**Product:** a six-axis collaborative MIG welding robot on a wheeled cabinet, with wire feeder and hand controls.

**Who needs it**
- Small metal shops with short runs and too few welders. They roll the robot to the work and teach it by hand.
- We are a specialist maker and sell through dealers, who install and repair it with hand tools.
- Yearly volume: 300.
- Middle price class: cost matters, but not ahead of safety and service.

**Performance**
- 10 kg at the tool flange, torch included; 1,400 mm reach.
- Base and shoulder turn at 120°/s.
- Repeatability of ±0.1 mm.
- Welding at 350 A, 60% duty, from a standard 300 mm wire spool.

**Size, mass and handling**
- Cabinet with fittings within 800 × 1,500 mm in plan, without arm, torch and mains lead.
- At most 300 kg without wire; the arm alone at most 45 kg, for two people to lift.
- Pushed by hand with up to 400 N.
- Stands on a workshop floor without anchors. It must not tip or creep with the loaded arm stretched out in any direction.

**Safety and use**
- ISO 10218-1 and ISO/TS 15066.
- The arm stays up when power fails. A trapped person can be freed without drive power.
- No wiring is exposed between the arm's joints.
- The welding supply's settings can be read with the cabinet shut.

**Environment**
- 5 to 40 °C, spatter and grinding dust; arm to IP54.

**Must fit**
- Tools: ISO 9409-1-50-4-M6 flange.
- Customers' own benches: arm base on four M8 on a 180 mm circle.
- Mains: 400 V three-phase, 25 A outlet; 12 kW.

---

**What the stretched arm asks of each axis**

The shoulder settles the drives. With the arm level, the payload asks 10 × 9.81 × 1.406 = 138 Nm, and the arm's own weight adds an estimated 167 Nm: 305 Nm. Folding the wrist diagonally moves the flange out to 1,478 mm and adds 7 Nm. The shoulder motor gives 3.9 Nm × 121 × 0.75 = 354 Nm, and I rate the axis at 330 Nm. At 120°/s that takes 330 × 2.09 / 0.75 = 920 W of the motor's 1,000 W.

In the same way the elbow needs about 128 Nm and is rated at 135. The first wrist axis needs about 28 Nm and is rated at 45. The base lifts nothing. Its 400 Nm peak turns an estimated 40 kg·m² at 10 rad/s², so it reaches full speed in 0.2 s.

**Three joint sizes, one construction**

One joint size throughout would save parts, but a large joint weighs about 6.3 kg more than a small one. Three of them at the wrist would add about 19 × 9.81 × 1.24 = 230 Nm at the shoulder. The elbow's drive in the shoulder gives only 1.8 × 101 × 0.75 = 136 Nm. So there are two large joints, one medium and three small.

The wrist is offset, with 166 mm between its axes. An in-line wrist would be slimmer, but usually needs belts or bevel gears of its own. The offset one repeats a single small joint three times.

Every joint has a frameless motor, a strain-wave gear with a crossed roller bearing, and a spring-applied brake. The brakes hold 4 × 121 = 484 Nm at the shoulder, 2 × 101 = 202 Nm at the elbow and 0.7 × 101 = 71 Nm at the wrist, all above the loads.

**A drive that slides out of a smooth elbow**

Dealers must change drives with hand tools. Each drive is therefore a cartridge, built on the bench and pushed into its housing from the turning end. In the large joints the 119 mm motor casing passes a 120 mm bore, and twelve M5 screws hold the cartridge. Boards and encoder rings go in from the other side, under a cap.

The housings are hollow elbows that a milling cutter cannot clear. They are sand cast in A356 with cores, with 4 or 5 mm walls, and only seats, sockets and threads are machined. At 300 to 900 of a size a year, patterns and core boxes suit better than die-casting tools. Foot, upper arm and forearm are cast too. At the upper arm's root the tube is 133 mm across with a 4 mm wall, so 400 Nm gives 400,000 / 50,800 = 8 MPa.

Bolted flanges would stand out past the 160 mm skin and catch hose and sleeves. Instead a socket slides over a spigot, and radial screws draw it tight: 23 M4 and a pull dowel on the large seams. A silicone ring covers them. The caps carry no arm load and are injection moulded in PC-ABS. A glide ring at the turning seam and cap gaskets keep dust out, and lip seals keep the gear's grease out of motor and encoders.

**Wires inside, hose outside**

Shoulder and elbow lifting together take about 1,390 W at the motor shafts, or 29 A at 48 V before the motors' own losses. At 24 V the current and the copper that must twist in the joints would double. In base and shoulder the supply wires form an 8 mm bundle in a tube of 17 mm bore. The bundle is tied on both sides of each joint. After each wrist joint the wires lie in a wide coil that takes up part of the twist.

The torch hose is 28 mm across and cannot follow that path. It runs outside in two swivel holders, and an insulating sleeve keeps welding current out of the arm.

The brakes and the gate drivers of the motor bridges have a separate safety rail. A stop drops it and the brakes close. For rescue, a keyed battery feeds that rail alone, and a button under a joint's cap frees its brake. With someone trapped there is no time to unscrew a cap or to reach the key in the cabinet, so button and key must be worked from outside, through seals. The plunger and seal for each size of cap, and the key's place in the cabinet's wall, have still to be worked out.

**Where the arm stands**

In the middle of the cabinet the arm would stand clear of the slope, but only about 780 mm of its reach would lie in front. I put it at the front right corner, 150 mm behind the edge, which leaves 1,250 mm.

Tipping is worst to the right. By estimated masses, arm and payload overhang the wheels by 28 kg·m, and the rest holds back with 63 kg·m. The 38 kg welding supply stands left of the middle and gives 38 × 0.456 = 17 kg·m of that. Against creeping, locked polyurethane castors grip about 225 × 9.81 × 0.6 × 0.635 = 840 Nm about the upright, with friction taken as 0.6. The base's brake asks the most, 4 × 121 = 484 Nm.

The supply's top is 598 mm above the floor, so the roof behind is at 750 mm while the front deck stays at 560 mm. The slope between them holds a window over the supply's panel. It also blocks the shoulder's way round. A range of 240° would leave only 11 mm, which can crush a hand or forearm; ISO 13854 asks for 120 mm for an arm. So the controller holds the base to 180°, from -172° to +8° of its rest position. At +8° the far end of the shoulder's axis is 201 mm from the slope, and 201 - 80 = 121 mm stay free. A quarter of a degree of overrun uses up the 1 mm to spare, so the limit must be drawn in by the base's stopping angle. The cost is that work to the right of the arm needs the base turned half round and the arm leaning the other way; whether the torch hose follows is to be tested. The 105 mm between shoulder and deck stay the same as the base turns; whether an arm can be caught there is to be tested too.

**A frame under the sheet**

The stretched arm presses on the front beam with about 1,360 N. A frame of 40 × 60 and 40 × 40 mm tube, 2 mm thick, carries that: between two posts the beam bears 1,360 × 338 / 4 / 6,160 = 19 MPa, and S235 yields at 235. The 2 mm skins close it and help to carry the feeder. The arm bolts to a 10 mm plate on a 12 mm bed. Tubes are sawn and sheets laser cut and bent, which needs no tooling of its own at 300 cabinets a year. Cut edges are brushed round by 0.3 mm before bending, welding and powder coating.

The push handle is 20 mm square tube. With 400 N in its middle it bears about 400 × 510 / 4 / 700 = 73 MPa, of the same 235.

**Building and opening it**

The cabinet is welded, coated and fitted with castors and electrics. The arm is joined on a fixture from the foot outward, with each harness tied at mid-travel, then lifted on. Bracket, torch, feeder and leads follow, and panels and lid close it. To change a drive, the dealer takes off rings and cap, frees the wires, removes the boards, any heat bridge and the encoder rings, opens the seam, unscrews the output flange with its tube, then the cartridge's twelve screws, and slides the cartridge out.

**Check against the brief**

- Payload and reach: reach met at 1,406 mm. 10 kg centred at the flange is not yet shown, with 312 of 330 Nm at the shoulder and 128 of 135 Nm at the elbow: 5% to spare on estimated masses. The parts must be weighed and both sums redone before release. With the load's centre more than about 90 mm beyond the flange, 10 kg overloads the stretched elbow. The shoulder gear bears only 281 Nm as a cycle's mean, so the arm cannot work level and fully loaded without pause; how much a weld cycle needs has to be worked out. Torch and bracket use about 2 kg.
- Speed: met, 120°/s with 920 of the motor's 1,000 W.
- Repeatability: to be tested. One count of the 19-bit encoder is 0.017 mm at full reach.
- Welding: the supply is rated for 350 A at 60%. The torch is rated for 350 A, its duty to be tested. A 300 mm spool clears the feeder frame by 8 mm.
- Plan size: met, 722 × about 1,330 mm with the castors turned in, and about 770 × 1,355 mm with them turned out. At rest the shoulder stands 130 mm out past the right side.
- Mass: met by estimate, 225 kg in all and 36 kg for the arm.
- Push: the handle bears 400 N at 73 MPa; the force to roll the cabinet is to be tested.
- Tipping and creeping: met by estimate, with a factor of about 2.2 against tipping at rest and 1.7 against creeping when the base's brake closes. Tipping as the shoulder's brake stops the arm is still to be worked out: its 484 Nm stand against 63 × 9.81 = 618 Nm, before the swing's own pull. Below a friction of 0.35 the cabinet creeps, so its grip on a dusty floor must be measured.
- Safety standards: not met while rescue is missed, as said below, since ISO 10218-1 asks for it too; the rest to be tested. The base's limits keep the shoulder 121 mm from the slope, less its overrun.
- Power failure: met, every brake holds its axis. Rescue: not met while the button sits under a cap and the battery's key in the cabinet; to be tested once both can be worked from outside.
- Wiring: met for the arm's own wires between the joints. The arm's supply cable shows between slope and foot. The torch hose, which carries the welding current, is exposed and halves the wrist's range to about ±180°. That misses the brief, but 28 mm cannot pass a 17 mm bore: will the buyer accept it outside?
- Supply readable when shut: to be tested, as the pane is dark and the torch hose passes close in front of it.
- Temperature: to be tested. The large drive boards run 9.5 W × 2.1 K/W = 20 K above their flange.
- IP54: to be tested.
- Spatter and dust: not shown for the cabinet. Its 8 mm vent slots have no filters; either supply and controller are proven against grinding dust, or filters must be added.
- Tool flange, bench pattern: met, four M6 on 50 mm and four M8 on 180 mm.
- Mains: about 18 A over a duty cycle suits the 25 A outlet. At 350 A and 31.5 V the arc alone takes 11 kW, and at about 85% efficiency the supply draws 11 / 0.85 = 13 kW. That misses the 12 kW while welding, to be confirmed by test: may 12 kW stand as the mean over a duty cycle?
- Hand-tool service: met in layout; time to be tested.
- Cost: not costed.

Two more weak spots remain. The controller must plan moves within 32 A. A wrist seam with 0.12 mm of play grips an estimated 208 N a screw. With 15 screws the load would be 204 N on each, which is too close for a seam that carries the arm. It therefore has 23 M3, which bear 204 × 15 / 23 = 133 N each, and the grip is 208 / 133 = 1.56 times the load. Its fit still needs inspection, and the grip is to be tested.

Not yet in the model that follows:
- Holding up its release: outside rescue button and key, base limit with its overrun.
- Waiting for the buyer: torch hose, mains draw.

design.py (build123d, millimetres) builds the pieces and their assembly, and ends with product, the parts list, where each made piece names the folder of its shop programs. Its other words: bodies: what moves as one, the first standing still; joins: how the copies of a body hold; joints: a tree, each at 0 in the pose drawn; stops: copies that meet at the end of a range; couples: gears, screws, belts and cables; cables: drawn only; order: each copy with the way it comes from, and how far; show: about six seconds of the product at work; bends: pressed aside as the other moves; yearly: how many are made in a year; spec: the ratings, loads, sizes and flows of such a product; drives: what moves each axis; tools: tool points with their payload; harnesses: wires and cables with their ends, holds and runs, cut to length. Part 1 of 4:

FILE: design.py
"""Six-axis collaborative MIG welding robot, 10 kg at 1,400 mm, on a wheeled cabinet with wire feeder and pendant."""

import functools
import math
from collections import defaultdict
from dataclasses import dataclass

from build123d import *


# ---- Arm
FOOT_AT = (186, 150)
FOOT_R, FOOT_H, FOOT_RIM, FOOT_CONE, FOOT_BOLT_R, FOOT_DOWEL_R = 100, 85, 13, 40, 90, 87
FOOT_SOCKET_ANGLE, FOOT_SOCKET_Z = 70, 60
UPPER_ARM, FOREARM = 710, 530  # axis to axis
FOREARM_LEG = 80  # from the forearm's middle line to its face on J3
UPPER_R, FORE_R, TUBE_WALL, TUBE_BRIM = (66.5, 53), 46.5, 4, 4
POSE = (-1.5, -36, 144.5, 12.5, -4, 0)  # J1 to J6, from the arm standing straight up
RANGE = (360, 360, 160, 360, 360, 360)
BASE_LIMITS = (-172, 8)  # from POSE; on this cabinet they keep the shoulder 120 mm or more from the slope
BEND = 1.22  # radius of a housing's outer corner, in housing radii
SEAM_GAP, GASKET_T = 0.5, 0.8
GASKET_SQUEEZE = 0.25
GLIDE_T, SEAL_DEPTH, CAP_WALL, WELL_FLOOR, RING_STRETCH = 1.6, 3.2, 2.5, 3, 0.012
LEAD_IN, PLAY, FIT, PRESS, STOCK = 0.5, 0.03, 0.01, 0.01, 2.5  # PLAY, FIT (H7/g6) and PRESS are a side
BEARING_W, TAIL_W, REAR_T, PILOT, BOARD_T, BOARD_GAP, SEAL_W, WAVE_T, FLAT = 7, 4, 6, 2, 1.6, 6, 4, 0.8, 0.6
SPACER_ANGLES, REAR_ANGLES, BRAKE_ANGLES, BRAKE_LEAD_ANGLE = (0, 120, 240), (60, 180, 300), (30, 150, 270), -42
MOUNT_ANGLES, OUTPUT_ANGLES = [30 * k for k in range(12)], [22.5 * (k + 0.5) for k in range(16)]  # hole patterns of the SHG gears
KEEPER_ANGLES = [15, 195]  # two screws keep gear and motor together until the drive is in its housing
CLIP_FOOT, CLIP_H, CLIP_OUT, CLIP_BAR = 6, 14, 9, 13
TRACK_H, TRACK_W, RING_HUB, RING_WEB, SET_SCREW, SPLINES = 6.5, 5, 4, 2, 2.5, 12
TRACK_R = {"large": (23.5, 29.5), "small": (13, 24.3)}  # output's and motor's encoder ring, to suit the readers iC-MU (poles of 1.28) and iC-MU150 (1.5)
POLE_PAIRS = {"large": (64, 64), "small": (32, 64)}  # of their master tracks
SINK_X, SINK_TIP, SINK_LEG, SINK_T, SINK_BORE = (-17, 23), -10, (-47, -59), 4, 14.5  # the heat bridge of base and shoulder
SINK_ANGLES, SINK_BOSSES, SINK_BOSS_R, SINK_GRIP = (258, 282), ((-13.5, -13), (20, -35.5)), 2.5, 24.5
GAP_PAD, GAP_PAD_T, GAP_PAD_ROOM = (-13, 16, -38, -16), 1, 0.8  # from and to in x and y, free and pressed thickness
GUIDE_L, GUIDE_WALL, GUIDE_FLARE = 8, 0.7, 2.5  # the wrists' end bushes
GATE_ROOM = 0.8  # under a cap's nose, where the gate leaves a vestige of up to 0.5
WELL_LIP_Z, WELL_LIP_R, WELL_LIP_ANGLE = 2.5, 2, 140  # the wrist cap's rear wells end on a land, not on a feather edge
LEAD_NOTCH, LEAD_ANGLE, PIN_D, PIN_L, CAP_PILOT, GASKET_LIP = 12, -20, 4, 12, 1.2, (1, 3)


@dataclass(frozen=True)
class Size:
    """One size of joint. Heights run along its axis from the face of the link that it turns, toward the cap; round sizes are radii."""
    name: str
    r: float  # housing
    wall: float
    leg: float  # height of the side leg's axis
    side: float  # length of the side leg
    ring_w: float
    ring_t: float  # depth of the ring's step
    seam: tuple  # the cap's seam: level height, start of its arc, radius of the arc
    wells: tuple  # the cap's screws, each with its mirror image
    small_screw: float
    spigot: float
    count: int  # places round a seam: one for the dowel, the others for radial screws
    radial_screw: tuple
    gear_r: float
    gear_h: float
    spline_r: float
    spline_h: float
    cup_r: float
    race_z: float
    mount_r: float
    output_r: float
    gear_screw: float
    gear_lengths: tuple
    seat_z: float
    casing_r: float
    stator_r: float
    gap_r: float
    stack: float
    end_turn: float
    journal: float
    bore: float
    tube_r: float
    tail_r: float  # outside of the tube's bearing
    tube_seal_w: float
    bundle_r: float
    brake_r: float
    brake_h: float
    spacer_r: float
    ratio: int

    stack_z = property(lambda s: s.seat_z + 2 + s.end_turn)
    coil_z = property(lambda s: s.stack_z + s.stack + s.end_turn)
    casing_z = property(lambda s: s.coil_z + 4)
    brake_z = property(lambda s: s.casing_z + REAR_T)
    rear_bearing_z = property(lambda s: s.brake_z - BEARING_W)
    encoder_z = property(lambda s: s.brake_z + s.brake_h + 1)
    shaft_z = property(lambda s: s.encoder_z + RING_HUB)
    reader_z = property(lambda s: s.encoder_z + 8)
    board_z = property(lambda s: s.reader_z + BOARD_T + BOARD_GAP)
    top_z = property(lambda s: s.board_z + BOARD_T)
    bearing_r = property(lambda s: s.journal + 6)
    hub_r = property(lambda s: s.journal - 1)
    encoder_hub_r = property(lambda s: s.brake_r - 7)
    rotor_r = property(lambda s: s.journal + 1.5)
    seal_r = property(lambda s: s.journal + 3.5)
    tube_seal_r = property(lambda s: s.hub_r - 2)
    wall_r = property(lambda s: (s.casing_r + s.stator_r) / 2)
    board_r = property(lambda s: s.spacer_r + 3.8)
    socket = property(lambda s: s.ring_w + 1)


LARGE = Size("32", r=80, wall=5, leg=100, side=124, ring_w=10, ring_t=3, seam=(-4, -35, 122), wells=((-61, 32), (-5, 68), (52, 48)), small_screw=3,
             spigot=70, count=24, radial_screw=(4, 16), gear_r=71, gear_h=42, spline_r=55, spline_h=14, cup_r=41, race_z=17.5, mount_r=66, output_r=50,
             gear_screw=5, gear_lengths=(30, 40), seat_z=48, casing_r=59.5, stator_r=52, gap_r=31, stack=30, end_turn=6,
             journal=17.5, bore=8.5, tube_r=10, tail_r=13.5, tube_seal_w=4, bundle_r=4.2, brake_r=36, brake_h=21, spacer_r=42, ratio=121)
MEDIUM = Size("25", r=60, wall=4, leg=96, side=92, ring_w=10, ring_t=2, seam=(-3, -15, 86), wells=((-41.5, 31), (40, 34)), small_screw=3,
              spigot=50, count=16, radial_screw=(4, 16), gear_r=55, gear_h=34, spline_r=42.5, spline_h=10, cup_r=31.5, race_z=13.5, mount_r=51, output_r=38.5,
              gear_screw=4, gear_lengths=(25, 35), seat_z=39, casing_r=46, stator_r=38, gap_r=24.5, stack=19, end_turn=5,
              journal=17.5, bore=8.5, tube_r=10, tail_r=13.5, tube_seal_w=4, bundle_r=4.2, brake_r=36, brake_h=16, spacer_r=42, ratio=101)
SMALL = Size("20", r=50, wall=4, leg=84, side=82, ring_w=8, ring_t=1.5, seam=(-11, -12, 69), wells=((-35.5, 26), (31, 33)), small_screw=2.5,
             spigot=43, count=24, radial_screw=(3, 12), gear_r=45, gear_h=29, spline_r=35, spline_h=8.5, cup_r=25.5, race_z=12.5, mount_r=42, output_r=31,
             gear_screw=3, gear_lengths=(20, 30), seat_z=33, casing_r=37.5, stator_r=30, gap_r=19.5, stack=14, end_turn=4.5,
             journal=12.5, bore=5, tube_r=6, tail_r=9, tube_seal_w=3, bundle_r=2.7, brake_r=28, brake_h=13, spacer_r=33.5, ratio=101)
SIZES = (LARGE, LARGE, MEDIUM, SMALL, SMALL, SMALL)
UPPER_L = UPPER_ARM - LARGE.side - MEDIUM.side
FORE_L = FOREARM - SMALL.side

# ---- Tool end; its face is ISO 9409-1-50-4-M6
TOOL_BODY, TOOL_L, TOOL_FLOOR, TOOL_ROOM = 68, 86, 63, 41
ISO_R, ISO_PILOT_R, ISO_BOLT_R, ISO_PIN, PIN_DEPTH = 31.5, 15.75, 25, 6, 6.2
TOOL_SOCKET, TOOL_BUTTON = (84, 36), (22, 56)  # angle, height
TOOL_BOARD_R, TOOL_SPACER_R, TOOL_SPACER_ANGLES, PORT_L = 23, 19, (60, 180, 300), 11

# ---- Torch and its bracket
ADAPTER_R, ADAPTER_T, ADAPTER_SLOT = 35, 15, 3
CRANK_T, CRANK_W, CRANK_LEAN, CRANK_END, CRANK_HEEL, CRANK_FOOT, CRANK_SCREWS = 28, 34, 38, 44, -30, 15, (-23, -9)
COLLAR_AT, TORCH_LEAN, COLLAR_R, COLLAR_BORE, COLLAR_L, COLLAR_SCREW_Y, COLLAR_SLIT = (170, 221), 12.5, 30, 19, 36, 24.5, 1
CRANK_DOWEL_X, COLLAR_DOWEL, COLLAR_DOWEL_Z, COLLAR_DOWEL_IN = 12, (4, 20), 11, 5
COLLAR_SLOT = 1  # one dowel stands in a hole of the collar, the other in a slot that is so much longer
HANDLE_L, NECK_STRAIGHT, NECK_BEND_R, NECK_BEND, NECK_TAIL, NOZZLE_L = 160, 72, 150, 20, 44, 78
HOSE_D, GUARD_PITCH, GUARD_WIRE = 28, 9, 3.5
FORE_CLAMP_AT, UPPER_CLAMP_AT, CLAMP_R, CLAMP_W, HOLDER_H = 226, 456, 57, 20, 119

UP, DOWN = Vector(0, 0, 1), Vector(0, 0, -1)
ON_FLOOR = (Align.CENTER, Align.CENTER, Align.MIN)
HANGING = (Align.CENTER, Align.CENTER, Align.MAX)
FLIP = Rot(X=180)


# ================================================================ Features

def polar(r, angle, z=0):
    return Vector(r * math.cos(math.radians(angle)), r * math.sin(math.radians(angle)), z)


def point(frame, *at):
    return (frame * Pos(Vector(*at))).position


def way(frame, *along):
    return point(frame, *along) - frame.position


def facing(at, out):
    """A frame at that place, with z pointing out."""
    return Plane(Vector(at), z_dir=Vector(out)).location


@dataclass
class Bore:
    """A drilled, tapped or reamed hole. depth is what the screw or pin can use."""
    at: Vector
    along: Vector
    d: float
    depth: float
    kind: str = "drill"
    blind: bool = False
    counterbore: tuple = ()
    countersink: float = 0
    fine: float = 0
    unreamed: float = 1  # at the bottom of a blind hole

    pitch = property(lambda h: h.fine or PITCH[h.d])
    core = property(lambda h: round(h.d - {"drill": 0, "ream": 0.2}[h.kind] if h.kind != "tap" else h.d - h.pitch, 2))
    drilled = property(lambda h: h.depth + h.blind * (2 * h.pitch if h.kind == "tap" else h.unreamed if h.kind == "ream" else 0))
    seat = property(lambda h: facing(h.at + h.along * (h.counterbore[1] if h.counterbore else 0), -h.along))


PITCH = {2.5: 0.45, 3: 0.5, 4: 0.7, 5: 0.8, 6: 1, 8: 1.25, 10: 1.5, 12: 1.75}
CLEARANCE = {2.5: 2.9, 3: 3.4, 4: 4.5, 5: 5.5, 6: 6.6, 8: 9, 10: 11, 12: 13.5}
CAP_HEAD = {2.5: (4.5, 2), 3: (5.5, 2.5), 4: (7, 3), 5: (8.5, 4), 6: (10, 5), 8: (13, 6), 10: (16, 8)}  # head, key
WASHER_T = 1.6
DRILL_POINT = 0.3  # of the diameter, at 118 degrees


def section(points, plane=Plane.XY):
    """A closed outline; a third number rounds that corner."""
    with BuildSketch(plane) as outline:
        corners = [p[:2] for p in points]
        area = sum(a[0] * b[1] - b[0] * a[1] for a, b in zip(corners, corners[1:] + corners[:1]))
        Polygon(*(corners if area > 0 else corners[::-1]), align=None)
        for p in points:
            if len(p) > 2:
                fillet(outline.vertices().sort_by_distance((p[0], p[1], 0))[0], p[2])
    return outline.sketch


def turn(profile, mode=Mode.ADD, frame=Location()):
    """Revolves (radius, height) points about the frame's z."""
    revolve(frame * section(profile, Plane.XZ), Axis(frame.position, way(frame, UP)), mode=mode)


def ring(inner, outer, z0, z1):
    return [(inner, z0), (outer, z0), (outer, z1), (inner, z1)]


def block(x0, x1, y0, y1, z0, z1, mode=Mode.ADD):
    with Locations((min(x0, x1), min(y0, y1), min(z0, z1))):
        Box(abs(x1 - x0), abs(y1 - y0), abs(z1 - z0), align=Align.MIN, mode=mode)


def drill(holes):
    """Cuts holes of one size."""
    h, over = holes[0], 0.3
    mouth = [(h.d / 2, -over)]
    if h.counterbore:
        mouth = [(h.counterbore[0] / 2, -over), (h.counterbore[0] / 2, h.counterbore[1]), (h.d / 2, h.counterbore[1])]
    if h.countersink:
        mouth = [(h.countersink / 2 + over, -over), (h.d / 2, (h.countersink - h.d) / 2)]
    end = [(h.d / 2, h.depth + over), (0, h.depth + over)]
    if h.blind:
        end = [(h.d / 2, h.depth), *([(h.core / 2, h.depth), (h.core / 2, h.drilled)] if h.drilled > h.depth else []), (0, h.drilled + DRILL_POINT * h.core)]
    with BuildPart() as tool:
        turn([(0, -over), *mouth, *end])
    with Locations(*[facing(h.at, h.along) for h in holes]):
        add(tool.part, mode=Mode.SUBTRACT)


def circle_of(r, angles, z, along, *size, **more):
    return [Bore(polar(r, a, z), along, *size, **more) for a in angles]


def revolved(profile, *hole_sets):
    with BuildPart() as piece:
        turn(profile)
        for holes in hole_sets:
            drill(holes)
    return piece.part


# ================================================================ Skin of the arm

def oval(plane, a, b):
    """An ellipse in four quarters, so that all sections of a loft agree."""
    p = [plane.from_local_coords(q) for q in ((a, 0), (a, b), (0, b), (-a, b), (-a, 0), (-a, -b), (0, -b), (a, -b), (a, 0))]
    return Face(Wire([Edge.make_bezier(*p[k:k + 3], weights=[1, math.sqrt(0.5), 1]) for k in (0, 2, 4, 6)]))


@functools.cache
def elbow(r, leg, side, inset=0):
    """A smooth pipe elbow with legs along -z and +x, lofted through sections that fan out from its inner corner."""
    reach, sections = BEND * r, []
    for degrees in range(0, 91, 5):
        a, slant = math.radians(degrees), math.radians(min(degrees, 90 - degrees))
        near, far = reach - r + inset, (reach + r - inset) / math.cos(slant)
        if far * math.sin(slant) > r:
            middle = r * (math.cos(a) + math.sin(a))
            far = middle + math.sqrt(middle ** 2 - 2 * r ** 2 + (reach - inset) ** 2)
        out = Vector(-math.cos(a), 0, math.sin(a))
        plane = Plane(Vector(reach, 0, -reach) + out * (near + far) / 2, x_dir=-out, z_dir=(math.sin(a), 0, math.cos(a)))
        sections.append(oval(plane, (far - near) / 2, r - inset))
    with BuildPart() as body:
        add(Solid.make_loft([face.outer_wire() for face in sections]))
        extrude(sections[0], leg - reach, dir=(0, 0, -1))
        extrude(sections[-1], side - reach, dir=(1, 0, 0))
    return body.part


def seam_height(s, x):
    level, start, radius = s.seam
    return level + radius - math.sqrt(radius ** 2 - max(x - start, 0) ** 2)


@functools.cache
def over_seam(s, lift=0, margin=30):
    """All that lies on the cap's side of the seam."""
    level, start, radius = s.seam
    far = s.r + margin
    with BuildPart() as room:
        with BuildSketch(Plane.XZ):
            with BuildLine():
                top, foot = (start + radius - lift, level + radius), (start, level + lift)
                Polyline(top, (top[0], top[1] + margin), (-far, top[1] + margin), (-far, foot[1]), foot)
                RadiusArc(foot, top, lift - radius)
            make_face()
        extrude(amount=far, both=True)
    return room.part


def well_r(s):
    return CAP_HEAD[s.small_screw][0] / 2 + 0.25


def spot_r(s):
    return 2 * s.small_screw


def cap_seats(s):
    """Where the cap's bosses stand on the housing."""
    return [Vector(x, side * y, s.seam[0] if x < s.seam[1] else math.floor(seam_height(s, x - spot_r(s)) - 0.5)) for x, y in s.wells for side in (1, -1)]


def cap_taps(s):
    return [Bore(p, DOWN, s.small_screw, 8.5, "tap", blind=True) for p in cap_seats(s)]


def cap_pilots(s):
    """Two of the cap's bosses, across from each other, have a nose that enters the housing."""
    return [Bore(cap_seats(s)[k], DOWN, s.small_screw + 3, CAP_PILOT + GATE_ROOM) for k in (1, -2)]


def mouth_frame(s):
    return Pos(0, 0, -s.leg)


def side_frame(s):
    """The end of the side leg: z points out of it, x toward the cap."""
    return Plane((s.side, 0, 0), x_dir=(0, 0, 1), z_dir=(1, 0, 0)).location


def radial_angles(s):
    """The screws draw the socket onto its spigot, where it holds by friction."""
    return [k * 360 / s.count for k in range(1, s.count)]


def radial_holes(s, frame, r, angles, *size, **more):
    return [Bore(point(frame, polar(r, a, -s.ring_w / 2)), way(frame, polar(-1, a)), *size, **more) for a in angles]


def socket_holes(s, frame):
    """The screws and the clocking dowel that a ring covers."""
    r, d = s.r - s.ring_t, s.radial_screw[0]
    return (radial_holes(s, frame, r, radial_angles(s), d + 0.2, r - s.spigot, countersink=2.25 * d),
            radial_holes(s, frame, r, [0], PIN_D + 0.1, r - s.spigot))


def spigot_holes(s, frame):
    d, length = s.radial_screw
    skin = s.r - s.ring_t - s.spigot
    return (radial_holes(s, frame, s.spigot, radial_angles(s), d, length - skin + 1, "tap", blind=True),
            radial_holes(s, frame, s.spigot, [0], PIN_D - 2 * PRESS, PIN_L - skin + 1.5, "ream", blind=True, unreamed=0))


def socket_stock(s):
    """The thicker wall behind a socket, as cast."""
    inner, deep = s.spigot - STOCK, s.socket + 3
    return [(inner, 60), (inner, -deep), (s.r - 2, -deep - s.r + inner), (s.r - 2, 60)]


def cut_socket(s, frame):
    turn([(0, 1), (s.spigot + LEAD_IN + 1, 1), (s.spigot, -LEAD_IN), (s.spigot, -s.socket), (0, -s.socket)], Mode.SUBTRACT, frame)
    turn(ring(s.r - s.ring_t, s.r + 1, -s.ring_w, 1), Mode.SUBTRACT, frame)
    for holes in socket_holes(s, frame):
        drill(holes)


def cut_lugs(s):
    """Leaves the lugs for the cap's screws standing in a core."""
    for p in cap_seats(s):
        angle = math.degrees(math.atan2(p.Y, min(p.X, 0)))
        with BuildSketch(Plane.XY.offset(p.Z - 13)) as lug:
            with Locations(Vector(p.X, p.Y) + polar(20, angle)):
                SlotCenterToCenter(40, 3.2 * s.small_screw, rotation=angle)
        extrude(lug.sketch, s.r + 20, mode=Mode.SUBTRACT)


def cut_cap_seat(s):
    add(over_seam(s), mode=Mode.SUBTRACT)
    with Locations(*[p for p in cap_seats(s) if p.X > s.seam[1]]):
        Cylinder(spot_r(s), s.r, align=ON_FLOOR, mode=Mode.SUBTRACT)
    for h in cap_pilots(s):
        turn(ring(0, h.d / 2, -h.depth, 0), Mode.SUBTRACT, Pos(h.at))
    drill(cap_taps(s))


def mount_taps(s):
    return circle_of(s.mount_r, MOUNT_ANGLES, s.seat_z - s.leg, UP, s.gear_screw, 11, "tap", blind=True)


SHOULDER_H = 16  # the ledge that a drive is screwed to


def mouth_bores(s):
    """Radius and depth of the seal's seat, the gear's seat and the way for the motor."""
    return (s.gear_r + 3, SEAL_DEPTH), (s.gear_r, s.seat_z), (s.casing_r + 0.5, s.seat_z + SHOULDER_H + 2)


def housing_room(s, past=1):
    with BuildPart() as room:
        add(elbow(s.r, s.leg + past, s.side + past, s.wall))
        throat, ledge = s.casing_r + 0.5 - STOCK, s.seat_z + SHOULDER_H
        turn([(s.gear_r - STOCK, -60), (s.gear_r - STOCK, s.seat_z - STOCK, 3), (throat, s.seat_z - STOCK), (throat, ledge), (s.r - 2, ledge + 3), (s.r - 2, -60)], Mode.SUBTRACT, mouth_frame(s))
        turn(socket_stock(s), Mode.SUBTRACT, side_frame(s))
        cut_lugs(s)
    return room.part


def make_housing(s):
    (seal, seal_z), (gear, gear_z), (motor, motor_z) = mouth_bores(s)
    with BuildPart() as housing:
        add(elbow(s.r, s.leg - SEAM_GAP, s.side))
        add(housing_room(s), mode=Mode.SUBTRACT)
        turn([(0, 0), (seal, 0), (seal, seal_z), (gear + LEAD_IN, seal_z), (gear, seal_z + LEAD_IN), (gear, gear_z), (motor, gear_z), (motor, motor_z), (0, motor_z)], Mode.SUBTRACT, mouth_frame(s))
        drill(mount_taps(s))
        cut_socket(s, side_frame(s))
        cut_cap_seat(s)
    return housing.part


DRAFT = math.tan(math.radians(1))


def cap_bosses(s):
    with BuildPart() as bosses:
        with Locations(*cap_seats(s)):
            Cone(well_r(s) + 1.6, well_r(s) + 1.6 + DRAFT * 1.2 * s.r, 1.2 * s.r, align=ON_FLOOR)
        for h in cap_pilots(s):
            turn([(0, -CAP_PILOT), (h.d / 2 - 0.4, -CAP_PILOT), (h.d / 2 - 0.12, 0.3 - CAP_PILOT), (h.d / 2 - 0.1, 0), (0, 0)], frame=Pos(h.at))
    return bosses.part


def cap_wells(s):
    hole, high = CLEARANCE[s.small_screw] / 2, 1.2 * s.r
    well = revolved([(0, -CAP_PILOT), (hole, -CAP_PILOT), (hole, WELL_FLOOR), (well_r(s), WELL_FLOOR), (well_r(s) + DRAFT * high, high), (0, high)])
    with BuildPart() as wells:
        with Locations(*cap_seats(s)):
            add(well)
        if s is SMALL:
            top = WELL_LIP_R + DRAFT * high
            notch = [(-WELL_LIP_R, 0, WELL_LIP_R - 0.2), (WELL_LIP_R, 0, WELL_LIP_R - 0.2), (top, high), (-top, high)]
            for p in cap_seats(s)[:2]:
                out = polar(1, math.copysign(WELL_LIP_ANGLE, p.Y))
                extrude(section(notch, Plane((p.X, p.Y, WELL_LIP_Z), x_dir=UP.cross(out), z_dir=out)), 2 * well_r(s))
    return wells.part


@functools.cache
def cap_room(s):
    with BuildPart() as room:
        add(elbow(s.r, s.leg + 1, s.side + 1, CAP_WALL))
        add(cap_bosses(s), mode=Mode.SUBTRACT)
    return room.part


@functools.cache
def make_cap(s):
    with BuildPart() as cap:
        add(elbow(s.r, s.leg - SEAM_GAP, s.side))
        add(cap_room(s), mode=Mode.SUBTRACT)
        add(over_seam(s, GASKET_T) + cap_bosses(s), mode=Mode.INTERSECT)
        add(cap_wells(s), mode=Mode.SUBTRACT)
    return cap.part


def make_cap_gasket(s):
    """40 Shore A, bonded to the cap's rim with its lip inside the wall. The cap's bosses stop it at 24% of squeeze."""
    lip, high = GASKET_LIP
    with BuildPart() as gasket:
        add(elbow(s.r, s.leg - SEAM_GAP, s.side))
        add(elbow(s.r, s.leg + 1, s.side + 1, CAP_WALL + lip), mode=Mode.SUBTRACT)
        add(over_seam(s, -GASKET_SQUEEZE), mode=Mode.INTERSECT)
        add(over_seam(s, high), mode=Mode.SUBTRACT)
        add(over_seam(s, GASKET_T) - elbow(s.r, s.leg + 1, s.side + 1, CAP_WALL), mode=Mode.SUBTRACT)
        with Locations(*[p + DOWN for p in cap_seats(s)[:2]]):
            Cylinder(well_r(s) + 1.8, 5, align=ON_FLOOR, mode=Mode.SUBTRACT)
    return gasket.part


def seam_ring_radii(s):
    inner = round((1 - RING_STRETCH) * (s.r - s.ring_t), 1)
    return inner, inner + s.ring_t + 0.6


def make_seam_ring(s):
    """At its free size. Stretched into its step, it covers the screws of a seam."""
    inner, outer = seam_ring_radii(s)
    return revolved([(inner, -s.ring_w), (outer, -s.ring_w, 0.6), (outer, -0.1, 0.6), (inner, -0.1)])


FOOT_TOP = Pos(0, 0, FOOT_H)
FOOT_BOLTS = circle_of(FOOT_BOLT_R, (45, 135, 225, 315), FOOT_RIM - 1, DOWN, CLEARANCE[8], FOOT_RIM - 1)
FOOT_DOWELS = circle_of(FOOT_DOWEL_R, (0, 180), FOOT_RIM + 3, DOWN, 6, FOOT_RIM + 3, "ream")
FOOT_SLOT = 2  # one dowel stands in a hole, the other in a slot that is so much longer
FOOT_SOCKET = [Bore(polar(LARGE.r, FOOT_SOCKET_ANGLE, FOOT_SOCKET_Z), polar(-1, FOOT_SOCKET_ANGLE), 20, 13, "tap", counterbore=(28, 2), fine=1.5)]
FOOT_RECESSES = ((FOOT_BOLTS, 18), (FOOT_DOWELS, 10))


def foot_outside(stock=0):
    return [(FOOT_R, -stock), (FOOT_R, FOOT_RIM, 2), (LARGE.r, FOOT_CONE, 20), (LARGE.r, FOOT_H + stock)]


def foot_inside(past=0):
    throat, wall = LARGE.spigot - STOCK, LARGE.r - 7
    return [(throat, FOOT_H + past), (throat, FOOT_H - LARGE.socket - 3), (wall, FOOT_H - 20, 4), (wall, FOOT_CONE - 4, 20), (LARGE.r - 1, FOOT_RIM + 8, 20), (LARGE.r - 1, -past)]


def make_foot():
    with BuildPart() as foot:
        turn(foot_outside() + foot_inside())
        cut_socket(LARGE, FOOT_TOP)
        for holes, d in FOOT_RECESSES:
            with Locations(*[h.at for h in holes]):
                Cylinder(d / 2, FOOT_CONE, align=ON_FLOOR, mode=Mode.SUBTRACT)
            drill(holes)
        hole, slot = FOOT_DOWELS
        turn([(0, 0), (hole.d / 2 + LEAD_IN, 0), (hole.d / 2, LEAD_IN), (0, LEAD_IN)], Mode.SUBTRACT, Pos(hole.at.X, 0))
        for wider, high, taper in ((0, slot.depth, 0), (2 * LEAD_IN, LEAD_IN, 45)):
            with BuildSketch(Pos(slot.at.X, 0)):
                SlotCenterToCenter(FOOT_SLOT, slot.d + 2 * FIT + wider)
            extrude(amount=high, taper=taper, mode=Mode.SUBTRACT)
        drill(FOOT_SOCKET)
    return foot.part


def tube_end(s, r, stock=0, past=0):
    """Outside and inside of an arm tube's end, from the spigot to the tube of radius r. z = 0 is the brim's face."""
    tip, fit = -s.ring_w - 0.5 - stock, s.spigot - PLAY + stock
    bore = s.spigot - 3.5 * s.radial_screw[0]
    outside = [(fit - LEAD_IN, tip), (fit, tip + LEAD_IN), (fit, -stock), (s.r - 0.5, -stock), (s.r - 0.5, TUBE_BRIM, 2), (r, TUBE_BRIM + 3, 4), (r, 16)]
    inside = [(bore, tip - past), (bore, -2), (r - TUBE_WALL, 12, 8), (r - TUBE_WALL, 16)]
    return outside, inside


def far_end(points, length):
    return [(p[0], length - p[1], *p[2:]) for p in points[::-1]]


UPPER_ENDS = ((LARGE, Location()), (MEDIUM, Pos(0, 0, UPPER_L) * FLIP))


def upper_arm_lines(stock=0, past=0):
    return [low + far_end(high, UPPER_L) for low, high in zip(tube_end(LARGE, UPPER_R[0], stock, past), tube_end(MEDIUM, UPPER_R[1], stock, past))]


def make_upper_arm():
    outside, inside = upper_arm_lines()
    return revolved(outside + inside[::-1], *[holes for s, frame in UPPER_ENDS for holes in spigot_holes(s, frame)])


FORE_START = 80  # where the taper begins
ALONG_X = Plane((0, 0, 0), x_dir=(0, 0, 1), z_dir=(1, 0, 0)).location
FORE_SOCKET = Pos(0, 0, -FOREARM_LEG) * FLIP
FORE_END = ALONG_X * Pos(0, 0, FORE_L) * FLIP


def forearm_body(stock=0):
    line = far_end(tube_end(SMALL, FORE_R, stock)[0], FORE_L)
    with BuildPart() as body:
        add(elbow(MEDIUM.r, FOREARM_LEG + stock, FORE_START))
        turn([(0, FORE_START), (MEDIUM.r, FORE_START), *line, (0, line[-1][1])], frame=ALONG_X)
    return body.part


def forearm_room(past=1):
    line = far_end(tube_end(SMALL, FORE_R, past=past)[1], FORE_L)
    with BuildPart() as room:
        add(elbow(MEDIUM.r, FOREARM_LEG + past, FORE_START, TUBE_WALL))
        turn([(0, FORE_START), (MEDIUM.r - TUBE_WALL, FORE_START), *line, (0, line[-1][1])], frame=ALONG_X)
        turn(socket_stock(MEDIUM), Mode.SUBTRACT, FORE_SOCKET)
        cut_lugs(MEDIUM)
    return room.part


def make_forearm():
    with BuildPart() as forearm:
        add(forearm_body())
        add(forearm_room(), mode=Mode.SUBTRACT)
        cut_socket(MEDIUM, FORE_SOCKET)
        cut_cap_seat(MEDIUM)
        for holes in spigot_holes(SMALL, FORE_END):
            drill(holes)
    return forearm.part


# ================================================================ The drive of a joint

def brim_holes(s, z0, z1):
    return circle_of(s.mount_r, MOUNT_ANGLES + KEEPER_ANGLES, z0, UP, CLEARANCE[s.gear_screw], z1 - z0)


def casing_profile(s):
    """The front bearing floats in it, on the wave washer."""
    lip = s.seat_z - BEARING_W - WAVE_T
    nose, boss, rim, seal = lip - 1.5 - SEAL_W, s.bearing_r + 3.5, s.gear_r - PLAY, s.seal_r
    return [(seal + LEAD_IN, nose), (boss - LEAD_IN, nose), (boss, nose + LEAD_IN), (boss, s.gear_h - 1), (s.spline_r - FIT, s.gear_h - 1), (s.spline_r - FIT, s.gear_h),
            (rim, s.gear_h), (rim, s.seat_z - LEAD_IN), (rim - LEAD_IN, s.seat_z), (s.casing_r, s.seat_z), (s.casing_r, s.casing_z - LEAD_IN), (s.casing_r - LEAD_IN, s.casing_z),
            (s.stator_r + LEAD_IN, s.casing_z), (s.stator_r, s.casing_z - LEAD_IN), (s.stator_r, s.stack_z), (s.stator_r - 1, s.stack_z), (s.stator_r - 1, s.seat_z),
            (s.bearing_r + LEAD_IN, s.seat_z), (s.bearing_r, s.seat_z - LEAD_IN), (s.bearing_r, lip), (s.journal + 2.5, lip), (s.journal + 2.5, nose + SEAL_W), (seal, nose + SEAL_W), (seal, nose + LEAD_IN)]


def casing_holes(s):
    thick = s.seat_z - s.gear_h
    return (circle_of(s.mount_r, MOUNT_ANGLES, s.gear_h, UP, CLEARANCE[s.gear_screw], thick), circle_of(s.mount_r, KEEPER_ANGLES, s.gear_h, UP, s.gear_screw, thick, "tap"),
            circle_of(s.wall_r, REAR_ANGLES, s.casing_z, DOWN, 3, 7.5, "tap", blind=True))


def lead_notch_r(s):
    return s.stator_r - 6


def cut_lead_notch(s, z0, z1):
    """The motor's leads leave toward the cap, inside the casing's outline, so they pass the housing's ledge with the drive."""
    with BuildSketch(Plane.XY.offset(z0)) as notch:
        with Locations(polar(lead_notch_r(s) + 20, LEAD_ANGLE)):
            SlotOverall(40, LEAD_NOTCH, rotation=LEAD_ANGLE)
    extrude(notch.sketch, z1 - z0, mode=Mode.SUBTRACT)


def make_motor_casing(s):
    with BuildPart() as casing:
        turn(casing_profile(s))
        cut_lead_notch(s, s.coil_z, s.casing_z)
        for holes in casing_holes(s):
            drill(holes)
    return casing.part


def rear_flange_profile(s):
    """It holds the fixed bearing, whose outer ring lies between this lip and the brake's back."""
    z, lip, boss, pilot = s.coil_z + 1, s.journal + 4, s.bearing_r + 3, s.stator_r - FIT
    return [(lip, z), (boss, z), (boss, s.casing_z - PILOT), (pilot - LEAD_IN, s.casing_z - PILOT), (pilot, s.casing_z - PILOT + LEAD_IN), (pilot, s.casing_z), (s.casing_r, s.casing_z),
            (s.casing_r, s.brake_z - LEAD_IN), (s.casing_r - LEAD_IN, s.brake_z), (s.bearing_r + LEAD_IN, s.brake_z), (s.bearing_r, s.brake_z - LEAD_IN), (s.bearing_r, s.rear_bearing_z), (lip, s.rear_bearing_z)]


def rear_flange_holes(s):
    return (circle_of(s.wall_r, REAR_ANGLES, s.brake_z, DOWN, CLEARANCE[3], REAR_T), circle_of(s.brake_r - 3.5, BRAKE_ANGLES, s.brake_z, DOWN, s.small_screw, REAR_T + PILOT, "tap"),
            circle_of(s.spacer_r, SPACER_ANGLES, s.brake_z, DOWN, 2.5, REAR_T + PILOT * (s.spacer_r < s.stator_r), "tap"),
            *[circle_of(s.wall_r, SINK_ANGLES, s.brake_z, DOWN, 3, REAR_T, "tap")] * (s is LARGE))


def make_rear_flange(s):
    with BuildPart() as flange:
        turn(rear_flange_profile(s))
        cut_lead_notch(s, s.coil_z, s.brake_z)
        for holes in rear_flange_holes(s):
            drill(holes)
    return flange.part


def shaft_flats(s):
    """The seats of the wave generator and of the brake's hub."""
    return (2, s.spline_h + 7), (s.brake_z - 0.3, s.shaft_z)


def shaft_fits(s):
    """Ground radii: the press of wave generator and brake hub, the bearings' k5 journals, the rotor's bonded seat and the encoder ring's."""
    return s.hub_r + 2 * PRESS, s.journal + PRESS / 2, s.rotor_r - PLAY, s.hub_r - FIT


def tail_seat_r(s):
    """N6, as the tail bearing's outer ring turns."""
    return s.tail_r - 0.75 * PRESS


def motor_shaft_profile(s, stock=0):
    (nose, front), (rear, tail) = shaft_flats(s)
    hub, journal, rotor, end = (r + stock for r in shaft_fits(s))
    ground_end = [(hub, tail - 0.3 - stock)] if stock else [(hub, s.encoder_z), (end, s.encoder_z), (end, tail - 0.3)]
    collar, bore, seat, seal, c = s.rotor_r + 1.5, s.tail_r - 0.5, tail_seat_r(s) - stock / 2, s.tube_seal_r - stock, 0.3 + stock
    return [(seal + c, nose), (hub - c, nose), (hub, nose + c), (hub, front), (journal - c, front), (journal, front + 3 * c), (journal, s.seat_z), (s.rotor_r, s.seat_z), (s.rotor_r, s.stack_z - 3),
            (collar, s.stack_z - 3), (collar, s.stack_z), (rotor, s.stack_z), (rotor, s.rear_bearing_z - c), (rotor - c, s.rear_bearing_z), (journal, s.rear_bearing_z),
            (journal, rear - c), (journal - c, rear), (hub, rear), *ground_end, (end - c, tail), (seat + c, tail), (seat, tail - c), (seat, tail - TAIL_W),
            (bore, tail - TAIL_W), (bore, nose + s.tube_seal_w), (seal, nose + s.tube_seal_w), (seal, nose + c)]


def make_motor_shaft(s):
    with BuildPart() as shaft:
        turn(motor_shaft_profile(s))
        for z0, z1 in shaft_flats(s):
            block(s.hub_r - FLAT, s.journal, -10, 10, z0, z1, Mode.SUBTRACT)
    return shaft.part


def output_flange_profile(s, stock=0):
    r, lip, bore = s.spigot - PLAY, 3, s.tube_r - stock
    return [(bore, -s.socket), (r - LEAD_IN, -s.socket), (r, LEAD_IN - s.socket), (r, lip - LEAD_IN), (r - LEAD_IN, lip), (s.spline_r + LEAD_IN, lip), (s.spline_r, lip - LEAD_IN), (s.spline_r, 0), (bore, 0)]


def output_screws(s):
    d = s.gear_screw
    return circle_of(s.output_r, OUTPUT_ANGLES, -s.socket, UP, CLEARANCE[d], s.socket, counterbore=(CAP_HEAD[d][0] + 1, d + 0.5))


def make_output_flange(s):
    return revolved(output_flange_profile(s), output_screws(s), *spigot_holes(s, Location()))


def tube_fits(s):
    """Ground lengths as radius, from, to: the press in the flange, the seal's land, and the journal for the bearing and the encoder ring."""
    return (s.tube_r + 2 * PRESS, -s.socket, 0), (s.tube_r + 0.45, 0, 8), (s.tube_r - FIT, s.shaft_z - TAIL_W - 2, s.top_z)


def output_tube_profile(s, stock=0):
    """Its thin wall gives: 0.03 mm off centre loads the tail bearing with 120 N at most, a ninth of its rating."""
    (seat, _, _), (land, _, land_end), (journal, step, _) = ((r + stock, *span) for r, *span in tube_fits(s))
    body, c = s.tube_r + 0.5, 0.3
    ground_land = [(body, 0)] if stock else [(land, 0), (land, land_end), (body, land_end)]
    return [(s.bore + c, -s.socket), (seat - c, -s.socket), (seat, 3 * c - s.socket), (seat, 0), *ground_land, (body, step - 1.5), (journal, step),
            (journal, s.top_z - c), (journal - c, s.top_z), (s.bore + c, s.top_z), (s.bore, s.top_z - c), (s.bore, c - s.socket)]


def make_output_tube(s):
    return revolved(output_tube_profile(s))


def make_end_bush():
    """In the mouth of a wrist's output tube, where the bus bends into its coil."""
    bore, seat, rim = SMALL.bore - GUIDE_WALL, SMALL.bore + 0.04, SMALL.bore + GUIDE_FLARE
    return revolved([(bore, -GUIDE_FLARE, GUIDE_FLARE), (rim, -GUIDE_FLARE), (rim, 0), (seat, 0), (seat, GUIDE_L - 1), (seat - 0.3, GUIDE_L), (bore, GUIDE_L - 2)])


def glide_ring_profile(s):
    return ring(s.gear_r + 0.3, s.gear_r + 2.8, 0, GLIDE_T)


def make_glide_ring(s):
    return revolved(glide_ring_profile(s))


def make_o_ring(s):
    with BuildPart() as seal:
        Torus(s.gear_r + 2, 1)
    return seal.part


def make_circular_spline(s):
    return revolved(ring(s.cup_r + 0.1, s.spline_r - FIT, 0, s.spline_h), circle_of(s.output_r, OUTPUT_ANGLES, 0, UP, CLEARANCE[s.gear_screw], s.spline_h))


def race_taps(s):
    return circle_of(s.output_r, OUTPUT_ANGLES, s.spline_h, UP, s.gear_screw, 2.6 * s.gear_screw, "tap")


def make_roller_inner_ring(s):
    """With the crossed rollers, drawn as one ridge."""
    z = (s.race_z + s.gear_h - 3) / 2
    return revolved([(s.cup_r + 1.5, s.spline_h), (s.spline_r, s.spline_h), (s.spline_r, z - 3), (s.spline_r + 3, z), (s.spline_r, z + 3), (s.spline_r, s.gear_h - 4), (s.cup_r + 1.5, s.gear_h - 4)], race_taps(s))


def make_roller_outer_ring(s):
    z, r, top = (s.race_z + s.gear_h - 3) / 2, s.spline_r + 0.05, s.gear_h - 3
    return revolved([(r, s.race_z), (s.gear_r - PLAY, s.race_z), (s.gear_r - PLAY, top), (r, top), (r, z + 3), (r + 3, z), (r, z - 3)], brim_holes(s, s.race_z, top))


def make_flexspline(s):
    brim = s.gear_h - 3
    return revolved([(s.cup_r - 0.8, 1), (s.cup_r, 1), (s.cup_r, brim), (s.gear_r - PLAY, brim), (s.gear_r - PLAY, s.gear_h), (s.spline_r, s.gear_h), (s.spline_r, brim + 0.8), (s.cup_r - 0.8, brim + 0.8)],
                    brim_holes(s, brim, s.gear_h))


def make_wave_generator(s):
    z0, z1 = shaft_flats(s)[0]
    with BuildPart() as cam:
        turn([(s.hub_r, z0), (s.cup_r - 0.9, z0), (s.cup_r - 0.9, s.spline_h), (s.hub_r + 4, s.spline_h), (s.hub_r + 4, z1), (s.hub_r, z1)])
        block(s.hub_r - FLAT, s.hub_r + 1, -6, 6, z0, z1)
    return cam.part


def make_stator(s):
    z0, z1, iron, coil = s.stack_z, s.stack_z + s.stack, s.stator_r - PLAY, s.stator_r - 2
    return revolved([(s.gap_r, z0), (s.gap_r + 1, z0), (s.gap_r + 1, z0 - s.end_turn, 2), (coil, z0 - s.end_turn, 2), (coil, z0), (iron, z0), (iron, z1), (coil, z1),
                     (coil, z1 + s.end_turn, 1), (s.gap_r + 1, z1 + s.end_turn, 2), (s.gap_r + 1, z1), (s.gap_r, z1)])


def make_rotor(s):
    with BuildPart() as rotor:
        turn(ring(s.rotor_r, s.gap_r - 0.5, s.stack_z, s.stack_z + s.stack))
        with BuildSketch(Plane.XY.offset(s.stack_z)):  # gaps between the sixteen magnets
            with PolarLocations(s.gap_r, 16):
                Rectangle(5, 1.2)
        extrude(amount=s.stack, mode=Mode.SUBTRACT)
    return rotor.part


def ball_row(bore, outer, width, gap=0):
    """The parting between a bearing's rings; the balls are drawn as one ridge."""
    r = bore + (outer - bore) / 3 - 0.1 + gap
    return [(r, 0), (r, width / 4), (r + (outer - bore) / 4, width / 2), (r, 0.75 * width), (r, width)]


def make_bearing_inner_ring(bore, outer, width):
    return revolved([(bore, 0), *ball_row(bore, outer, width), (bore, width)])


def make_bearing_outer_ring(bore, outer, width):
    return revolved([(outer, 0), *ball_row(bore, outer, width, 0.05), (outer, width)])


def motor_bearing(s):
    return s.journal, s.bearing_r, BEARING_W


def tail_bearing(s):
    return s.tube_r, s.tail_r, TAIL_W


def make_wave_washer(s):
    return revolved(ring(s.journal + 3.2, s.bearing_r - 0.2, 0, WAVE_T))


def make_lip_seal(r, seat, width):
    """Its lip faces the gear's grease."""
    return revolved([(seat - 1, 0), (seat + 0.1, 0), (seat + 0.1, width), (r + 0.6, width), (r - 0.15, 1), (r + 0.9, 0.6), (r + 1.4, width - 1.2), (seat - 1, width - 1.2)])


def make_brake(s):
    """Magnet with springs and armature below the disc, counter plate above it, on three sleeves."""
    top = s.brake_z + s.brake_h
    with BuildPart() as brake:
        turn(ring(s.hub_r + 4, s.brake_r, s.brake_z, top - 4))
        turn(ring(s.hub_r + 4, s.brake_r, top - 1.5, top))
        with Locations(*[polar(s.brake_r - 3.5, a, top - 4) for a in BRAKE_ANGLES]):
            Cylinder(2.8, 2.5, align=ON_FLOOR)
        drill(circle_of(s.brake_r - 3.5, BRAKE_ANGLES, top, DOWN, CLEARANCE[s.small_screw], s.brake_h))
    return brake.part


def brake_spline(s, play=0):
    with BuildSketch() as spline:
        Circle(s.hub_r + 2.8 + play)
        with PolarLocations(s.hub_r + 2.8, SPLINES):
            Rectangle(2 - 2 * play, 3.5 - 2 * play, mode=Mode.SUBTRACT)
    return spline.sketch


def make_brake_hub(s):
    """Pressed home on the shaft's flat, it holds the fixed bearing's inner ring against the shoulder."""
    with BuildPart() as hub:
        extrude(Pos(0, 0, s.brake_z) * brake_spline(s), s.encoder_z - s.brake_z)
        turn(ring(0, s.hub_r, s.brake_z, s.encoder_z), Mode.SUBTRACT)
        block(s.hub_r - FLAT, s.hub_r, -6, 6, s.brake_z, s.encoder_z)
    return hub.part


def make_brake_disc(s):
    """It slides on the hub's splines, and finds its own place between armature and counter plate."""
    top = s.brake_z + s.brake_h
    with BuildPart() as disc:
        turn(ring(0, s.brake_r - 7, top - 3.9, top - 1.6))
        extrude(Pos(0, 0, s.brake_z) * brake_spline(s, PLAY), s.brake_h, mode=Mode.SUBTRACT)
    return disc.part


def encoder_tracks(s):
    """Middle radii of the output's and the motor's magnetic tracks."""
    return TRACK_R[family(s)]


def ring_taps(s):
    """The set screws of the output's and the motor's encoder ring; the latter bears on the shaft's flat."""
    return [[Bore(Vector(r, 0, z), Vector(-1, 0, 0), SET_SCREW, r - bore, "tap")] for r, bore, z in ((s.tube_r + 3, s.tube_r, TRACK_H + RING_HUB / 2), (s.encoder_hub_r, s.hub_r, RING_HUB / 2))]


def make_motor_encoder_ring(s):
    """Its hub runs inside the brake's screws, and its track reaches out over their heads."""
    hub, inner, outer = s.encoder_hub_r, s.encoder_hub_r - RING_WEB, encoder_tracks(s)[1] + TRACK_W / 2
    return revolved([(s.hub_r, 0), (hub, 0), (hub, RING_HUB), (outer, RING_HUB), (outer, TRACK_H), (inner, TRACK_H), (inner, RING_HUB), (s.hub_r, RING_HUB)], ring_taps(s)[1])

def make_output_encoder_ring(s):
    """Its hub stands on the tail bearing's inner ring, which brings both tracks into one plane."""
    outer, nose, hub, z = encoder_tracks(s)[0] + TRACK_W / 2, s.tube_r + 0.8, s.tube_r + 3, RING_HUB + 0.5
    return revolved([(s.tube_r, RING_HUB), (nose, RING_HUB), (nose, z), (outer, z), (outer, TRACK_H), (hub, TRACK_H), (hub, TRACK_H + RING_HUB), (s.tube_r, TRACK_H + RING_HUB)], ring_taps(s)[0])


def clip_peg(s):
    return Vector(s.tube_r + 4.5, 0, 0)


def board_bores(s):
    """Of the drive board and the encoder board."""
    return s.tube_r + 1, s.tube_r + 3.5


def board_screws(s):
    return circle_of(s.spacer_r, SPACER_ANGLES, 0, UP, 2.7, BOARD_T)


def drive_screws(s):
    return board_screws(s) + [Bore(Vector(at), UP, 2.7, BOARD_T) for at in SINK_BOSSES if s is LARGE]


def make_drive_board(s):
    return revolved(ring(board_bores(s)[0], s.board_r, 0, BOARD_T), drive_screws(s), [Bore(clip_peg(s), UP, 2.2, BOARD_T)])


def make_encoder_board(s):
    return revolved(ring(board_bores(s)[1], s.board_r, 0, BOARD_T), board_screws(s))


SINK_H = LARGE.board_z - LARGE.brake_z
SINK_FACE = SINK_H - GAP_PAD_ROOM
SINK_BOLTS = circle_of(LARGE.wall_r, SINK_ANGLES, SINK_GRIP, DOWN, CLEARANCE[3], SINK_GRIP)
SINK_TAPS = [Bore(Vector(*at, SINK_H), DOWN, 2.5, SINK_T + GAP_PAD_ROOM, "tap") for at in SINK_BOSSES]


def sink_outline():
    with BuildSketch() as outline:
        add(section(ring(*SINK_X, SINK_LEG[1], SINK_TIP)))
        Circle(SINK_BORE, mode=Mode.SUBTRACT)
    return outline.sketch


def make_heat_bridge():
    """It reaches over the encoder board and under the drive board's transistors and shunts, and stands in thermal paste on the rear flange. Its bosses set the pad's squeeze.
    Vias, pad and bridge are 3.1 K/W, and 2.1 with the air: at 19 A the board's 9.5 W put it 20 K over the flange."""
    inner, outer = SINK_LEG
    with BuildPart() as bridge:
        extrude(sink_outline(), SINK_FACE)
        block(*SINK_X, inner, SINK_TIP, 0, SINK_FACE - SINK_T, Mode.SUBTRACT)
        block(*SINK_X, outer, inner - SINK_T, SINK_GRIP, SINK_FACE, Mode.SUBTRACT)  # the step clears the cap
        with Locations(*[h.at for h in SINK_TAPS]):
            Cylinder(SINK_BOSS_R, GAP_PAD_ROOM, align=HANGING)
        drill(SINK_BOLTS)
        drill(SINK_TAPS)
    return bridge.part


def make_thermal_pad():
    with BuildPart() as pad:
        block(*GAP_PAD, 0, GAP_PAD_T)
    return pad.part


def make_spacer(length):
    with BuildPart() as spacer:
        with BuildSketch():
            RegularPolygon(2.25, 6, major_radius=False)
        extrude(amount=length)
        Cylinder(1.25, 5.5, align=HANGING)
        turn(ring(0, 1.25, length - 5, length), Mode.SUBTRACT)
    return spacer.part


def make_cable_clip(s):
    """It stands on one screw of the drive board. The bus through this joint is tied to its post, the bus through the side leg to its bar."""
    post, end = s.bundle_r, s.board_r + CLIP_OUT
    with BuildPart() as clip:
        extrude(section([(end, 2), (post, 2, 1.5), (post, CLIP_H, 1), (post + 3, CLIP_H, 1), (post + 3, CLIP_FOOT, 1.5), (end, CLIP_FOOT)], Plane.XZ), 2.5, both=True)
        extrude(section([(end, 0), (end, CLIP_BAR, 1), (end - 5.5, CLIP_BAR), (end - 5.5, CLIP_BAR - 2), (end - 4, CLIP_BAR - 2), (end - 4, 4), (end - 8, 0)], Plane.XY.offset(2)), CLIP_FOOT - 2)
        with Locations((s.spacer_r, 0)):
            Cylinder(3, CLIP_FOOT, align=ON_FLOOR)
        turn([(0, -BOARD_T), (0.95, -BOARD_T), (0.95, 0), (2.2, 0), (2.2, 3), (0, 3)], frame=Pos(clip_peg(s)))
        drill([Bore(Vector(s.spacer_r, 0, 0), UP, CLEARANCE[2.5], CLIP_FOOT)])
    return clip.part


# ================================================================ Tool end, bracket and torch

ISO_ANGLES = (45, 135, 225, 315)


def tool_end_profile():
    s = SMALL
    return [(s.spigot + LEAD_IN, 0), (s.r - s.ring_t, 0), (s.r - s.ring_t, s.ring_w), (s.r, s.ring_w), (s.r, TOOL_BODY - 3), (s.r - 3, TOOL_BODY), (ISO_R + 4, TOOL_BODY + 2), (ISO_R, TOOL_BODY + 6),
            (ISO_R, TOOL_L - LEAD_IN), (ISO_R - LEAD_IN, TOOL_L), (ISO_PILOT_R + LEAD_IN, TOOL_L), (ISO_PILOT_R, TOOL_L - LEAD_IN), (ISO_PILOT_R, TOOL_L - 6), (0, TOOL_L - 6),
            (0, TOOL_FLOOR), (TOOL_ROOM, TOOL_FLOOR), (TOOL_ROOM, s.socket), (s.spigot, s.socket), (s.spigot, LEAD_IN)]


ISO_HOLES = (circle_of(ISO_BOLT_R, ISO_ANGLES, TOOL_L, DOWN, 6, 12, "tap", blind=True), circle_of(ISO_BOLT_R, (90,), TOOL_L, DOWN, ISO_PIN, PIN_DEPTH, "ream", blind=True))
TOOL_BOARD_TAPS = circle_of(TOOL_SPACER_R, TOOL_SPACER_ANGLES, TOOL_FLOOR, UP, 2.5, 6.5, "tap", blind=True)
TOOL_PORTS = [Bore(polar(SMALL.r, a, z), polar(-1, a), 12, SMALL.r - TOOL_ROOM + 0.5, "tap", counterbore=(17, 1), fine=1) for a, z in (TOOL_SOCKET, TOOL_BUTTON)]


def make_tool_end():
    return revolved(tool_end_profile(), *ISO_HOLES, TOOL_BOARD_TAPS, TOOL_PORTS, *socket_holes(SMALL, FLIP))


def make_tool_board():
    return revolved(ring(0, TOOL_BOARD_R, 0, BOARD_T), circle_of(TOOL_SPACER_R, TOOL_SPACER_ANGLES, 0, UP, 2.7, BOARD_T))


def make_tool_socket():
    with BuildPart() as socket:
        turn([(0, -PORT_L), (6, -PORT_L), (6, 0), (8, 0), (8, 1.5), (7, 2.5), (4.5, 2.5), (4.5, -4), (3.2, -4), (3.2, 1), (0, 1)])
        with Locations((0, 0, 1), *[polar(2.1, k * 360 / 7, 1) for k in range(7)]):
            Cylinder(0.4, 4, align=HANGING, mode=Mode.SUBTRACT)
    return socket.part


def make_base_socket():
    return revolved([(0, -9), (10, -9), (10, 0), (13, 0), (13, 3), (11.5, 3), (11.5, 14), (0, 14)])


def make_guide_button():
    return revolved([(0, -PORT_L), (6, -PORT_L), (6, 0), (7, 0), (7, 1.2), (5, 1.2), (5, 2.5, 1), (0, 2.5)])


ADAPTER_PROFILE = [(0, -4), (ISO_PILOT_R - PLAY - LEAD_IN, -4), (ISO_PILOT_R - PLAY, LEAD_IN - 4), (ISO_PILOT_R - PLAY, 0), (ADAPTER_R - 1, 0), (ADAPTER_R, 1), (ADAPTER_R, ADAPTER_T - 1), (ADAPTER_R - 1, ADAPTER_T), (0, ADAPTER_T)]
ADAPTER_BOLTS = circle_of(ISO_BOLT_R, ISO_ANGLES, ADAPTER_T, DOWN, CLEARANCE[6], ADAPTER_T, counterbore=(11, 9.2))
ADAPTER_PIN = circle_of(ISO_BOLT_R, (90,), 0, UP, ISO_PIN, PIN_DEPTH, "ream", blind=True)
ADAPTER_TAPS = [Bore(Vector(x, 0, ADAPTER_T - ADAPTER_SLOT), DOWN, 6, ADAPTER_T - ADAPTER_SLOT + 4, "tap") for x in CRANK_SCREWS]
ADAPTER_DOWEL = [Bore(Vector(CRANK_DOWEL_X, 0, ADAPTER_T - ADAPTER_SLOT), DOWN, ISO_PIN - 2 * PRESS, PIN_DEPTH, "ream", blind=True)]


def make_tool_adapter():
    with BuildPart() as adapter:
        turn(ADAPTER_PROFILE)
        block(-ADAPTER_R, ADAPTER_R, -CRANK_T / 2 - 0.05, CRANK_T / 2 + 0.05, ADAPTER_T - ADAPTER_SLOT, ADAPTER_T, Mode.SUBTRACT)
        with BuildSketch(Plane.XY.offset(ADAPTER_T)):  # the screws' recesses open to the rim
            with PolarLocations(ISO_BOLT_R + 10, 4, ISO_ANGLES[0]):
                SlotCenterToCenter(20, ADAPTER_BOLTS[0].counterbore[0])
        extrude(amount=-ADAPTER_BOLTS[0].counterbore[1], mode=Mode.SUBTRACT)
        for holes in (ADAPTER_BOLTS, ADAPTER_PIN, ADAPTER_TAPS, ADAPTER_DOWEL):
            drill(holes)
    return adapter.part


COLLAR = Pos(COLLAR_AT[0], 0, COLLAR_AT[1]) * Rot(Y=-TORCH_LEAN)  # in the tool end's frame; z runs toward the nozzle
CRANK_Z = TOOL_L + ADAPTER_T - ADAPTER_SLOT
CRANK_KNEE = point(COLLAR, -COLLAR_R - CRANK_END, 0, 0)
CRANK_BAR = Pos(CRANK_KNEE) * Rot(Y=CRANK_LEAN)
CRANK_FLUTE = (point(CRANK_BAR, 0, 0, -108), point(CRANK_BAR, 0, 0, -26), 20, 4)  # from, to, width, depth
CRANK_POCKET, CRANK_CHAMFER = (-COLLAR_R - 16, 24, 15, 1.5), 1  # middle, length, width, depth
CRANK_BOLTS = [Bore(Vector(x, 0, CRANK_Z), UP, CLEARANCE[6], CRANK_FOOT) for x in CRANK_SCREWS]
CRANK_TAPS = [Bore(point(COLLAR, -COLLAR_R, y, 0), way(COLLAR, -1, 0, 0), 6, 14, "tap", blind=True) for y in (-7, 7)]
CRANK_CROSS = [Bore(point(COLLAR, -COLLAR_R - x, CRANK_T / 2, z), Vector(0, -1, 0), 4.5, CRANK_T) for x, z in ((12, -9), (12, 9), (32, -1))]
CRANK_DOWEL = [Bore(Vector(CRANK_DOWEL_X, 0, CRANK_Z), UP, ISO_PIN, PIN_DEPTH, "ream", blind=True)]
CRANK_END_DOWELS = [Bore(point(COLLAR, -COLLAR_R, 0, side * COLLAR_DOWEL_Z), way(COLLAR, -1, 0, 0), COLLAR_DOWEL[0] - 2 * PRESS, COLLAR_DOWEL_IN + 0.2, "ream", blind=True) for side in (-1, 1)]


def crank_outline():
    half, lean = CRANK_W / 2, math.radians(CRANK_LEAN)
    mitre = half * math.tan(math.radians(90 - CRANK_LEAN - TORCH_LEAN) / 2)
    edge = lambda side, z: (CRANK_KNEE.X + (z - CRANK_KNEE.Z) * math.tan(lean) + side * half / math.cos(lean), z)
    flat = lambda p, *r: (p.X, p.Z, *r)
    return [(CRANK_HEEL, CRANK_Z), edge(1, CRANK_Z), flat(point(CRANK_BAR, half, 0, -mitre), 10), flat(point(COLLAR, -COLLAR_R, 0, -half)), flat(point(COLLAR, -COLLAR_R, 0, half)),
            flat(point(CRANK_BAR, -half, 0, mitre), 10), (*edge(-1, CRANK_Z + CRANK_FOOT), 10), (CRANK_HEEL, CRANK_Z + CRANK_FOOT, 2)]


def make_torch_bracket():
    a, b, width, depth = CRANK_FLUTE
    with BuildPart() as bracket:
        extrude(section(crank_outline(), Plane.XZ), CRANK_T / 2, both=True)
        chamfer(bracket.edges().group_by(Axis.Y)[0] + bracket.edges().group_by(Axis.Y)[-1], CRANK_CHAMFER)
        with BuildSketch(COLLAR * Pos(CRANK_POCKET[0], 0, -CRANK_W / 2)):
            RectangleRounded(*CRANK_POCKET[1:3], 3)
        extrude(amount=CRANK_POCKET[3], mode=Mode.SUBTRACT)
        with BuildSketch(Plane.XZ.offset(CRANK_T / 2), Plane.XZ.offset(-CRANK_T / 2)):
            SlotCenterPoint(((a.X + b.X) / 2, (a.Z + b.Z) / 2), (b.X, b.Z), width)
        extrude(amount=depth, both=True, mode=Mode.SUBTRACT)
        for holes in (CRANK_BOLTS, CRANK_TAPS, CRANK_CROSS, CRANK_DOWEL, CRANK_END_DOWELS):
            drill(holes)
    return bracket.part


COLLAR_BOLTS = [Bore(Vector(-COLLAR_BORE + 6, y, 0), Vector(-1, 0, 0), CLEARANCE[6], COLLAR_R - COLLAR_BORE + 6, counterbore=(11, 12.5)) for y in (-7, 7)]
COLLAR_DOWELS = [Bore(Vector(-COLLAR_BORE, 0, side * COLLAR_DOWEL_Z), Vector(-1, 0, 0), COLLAR_DOWEL[0], COLLAR_R - COLLAR_BORE, "ream") for side in (-1, 1)]
COLLAR_TAPS = [Bore(Vector(-COLLAR_SLIT / 2, side * COLLAR_SCREW_Y, 0), Vector(-1, 0, 0), 5, 11, "tap", blind=True) for side in (-1, 1)]
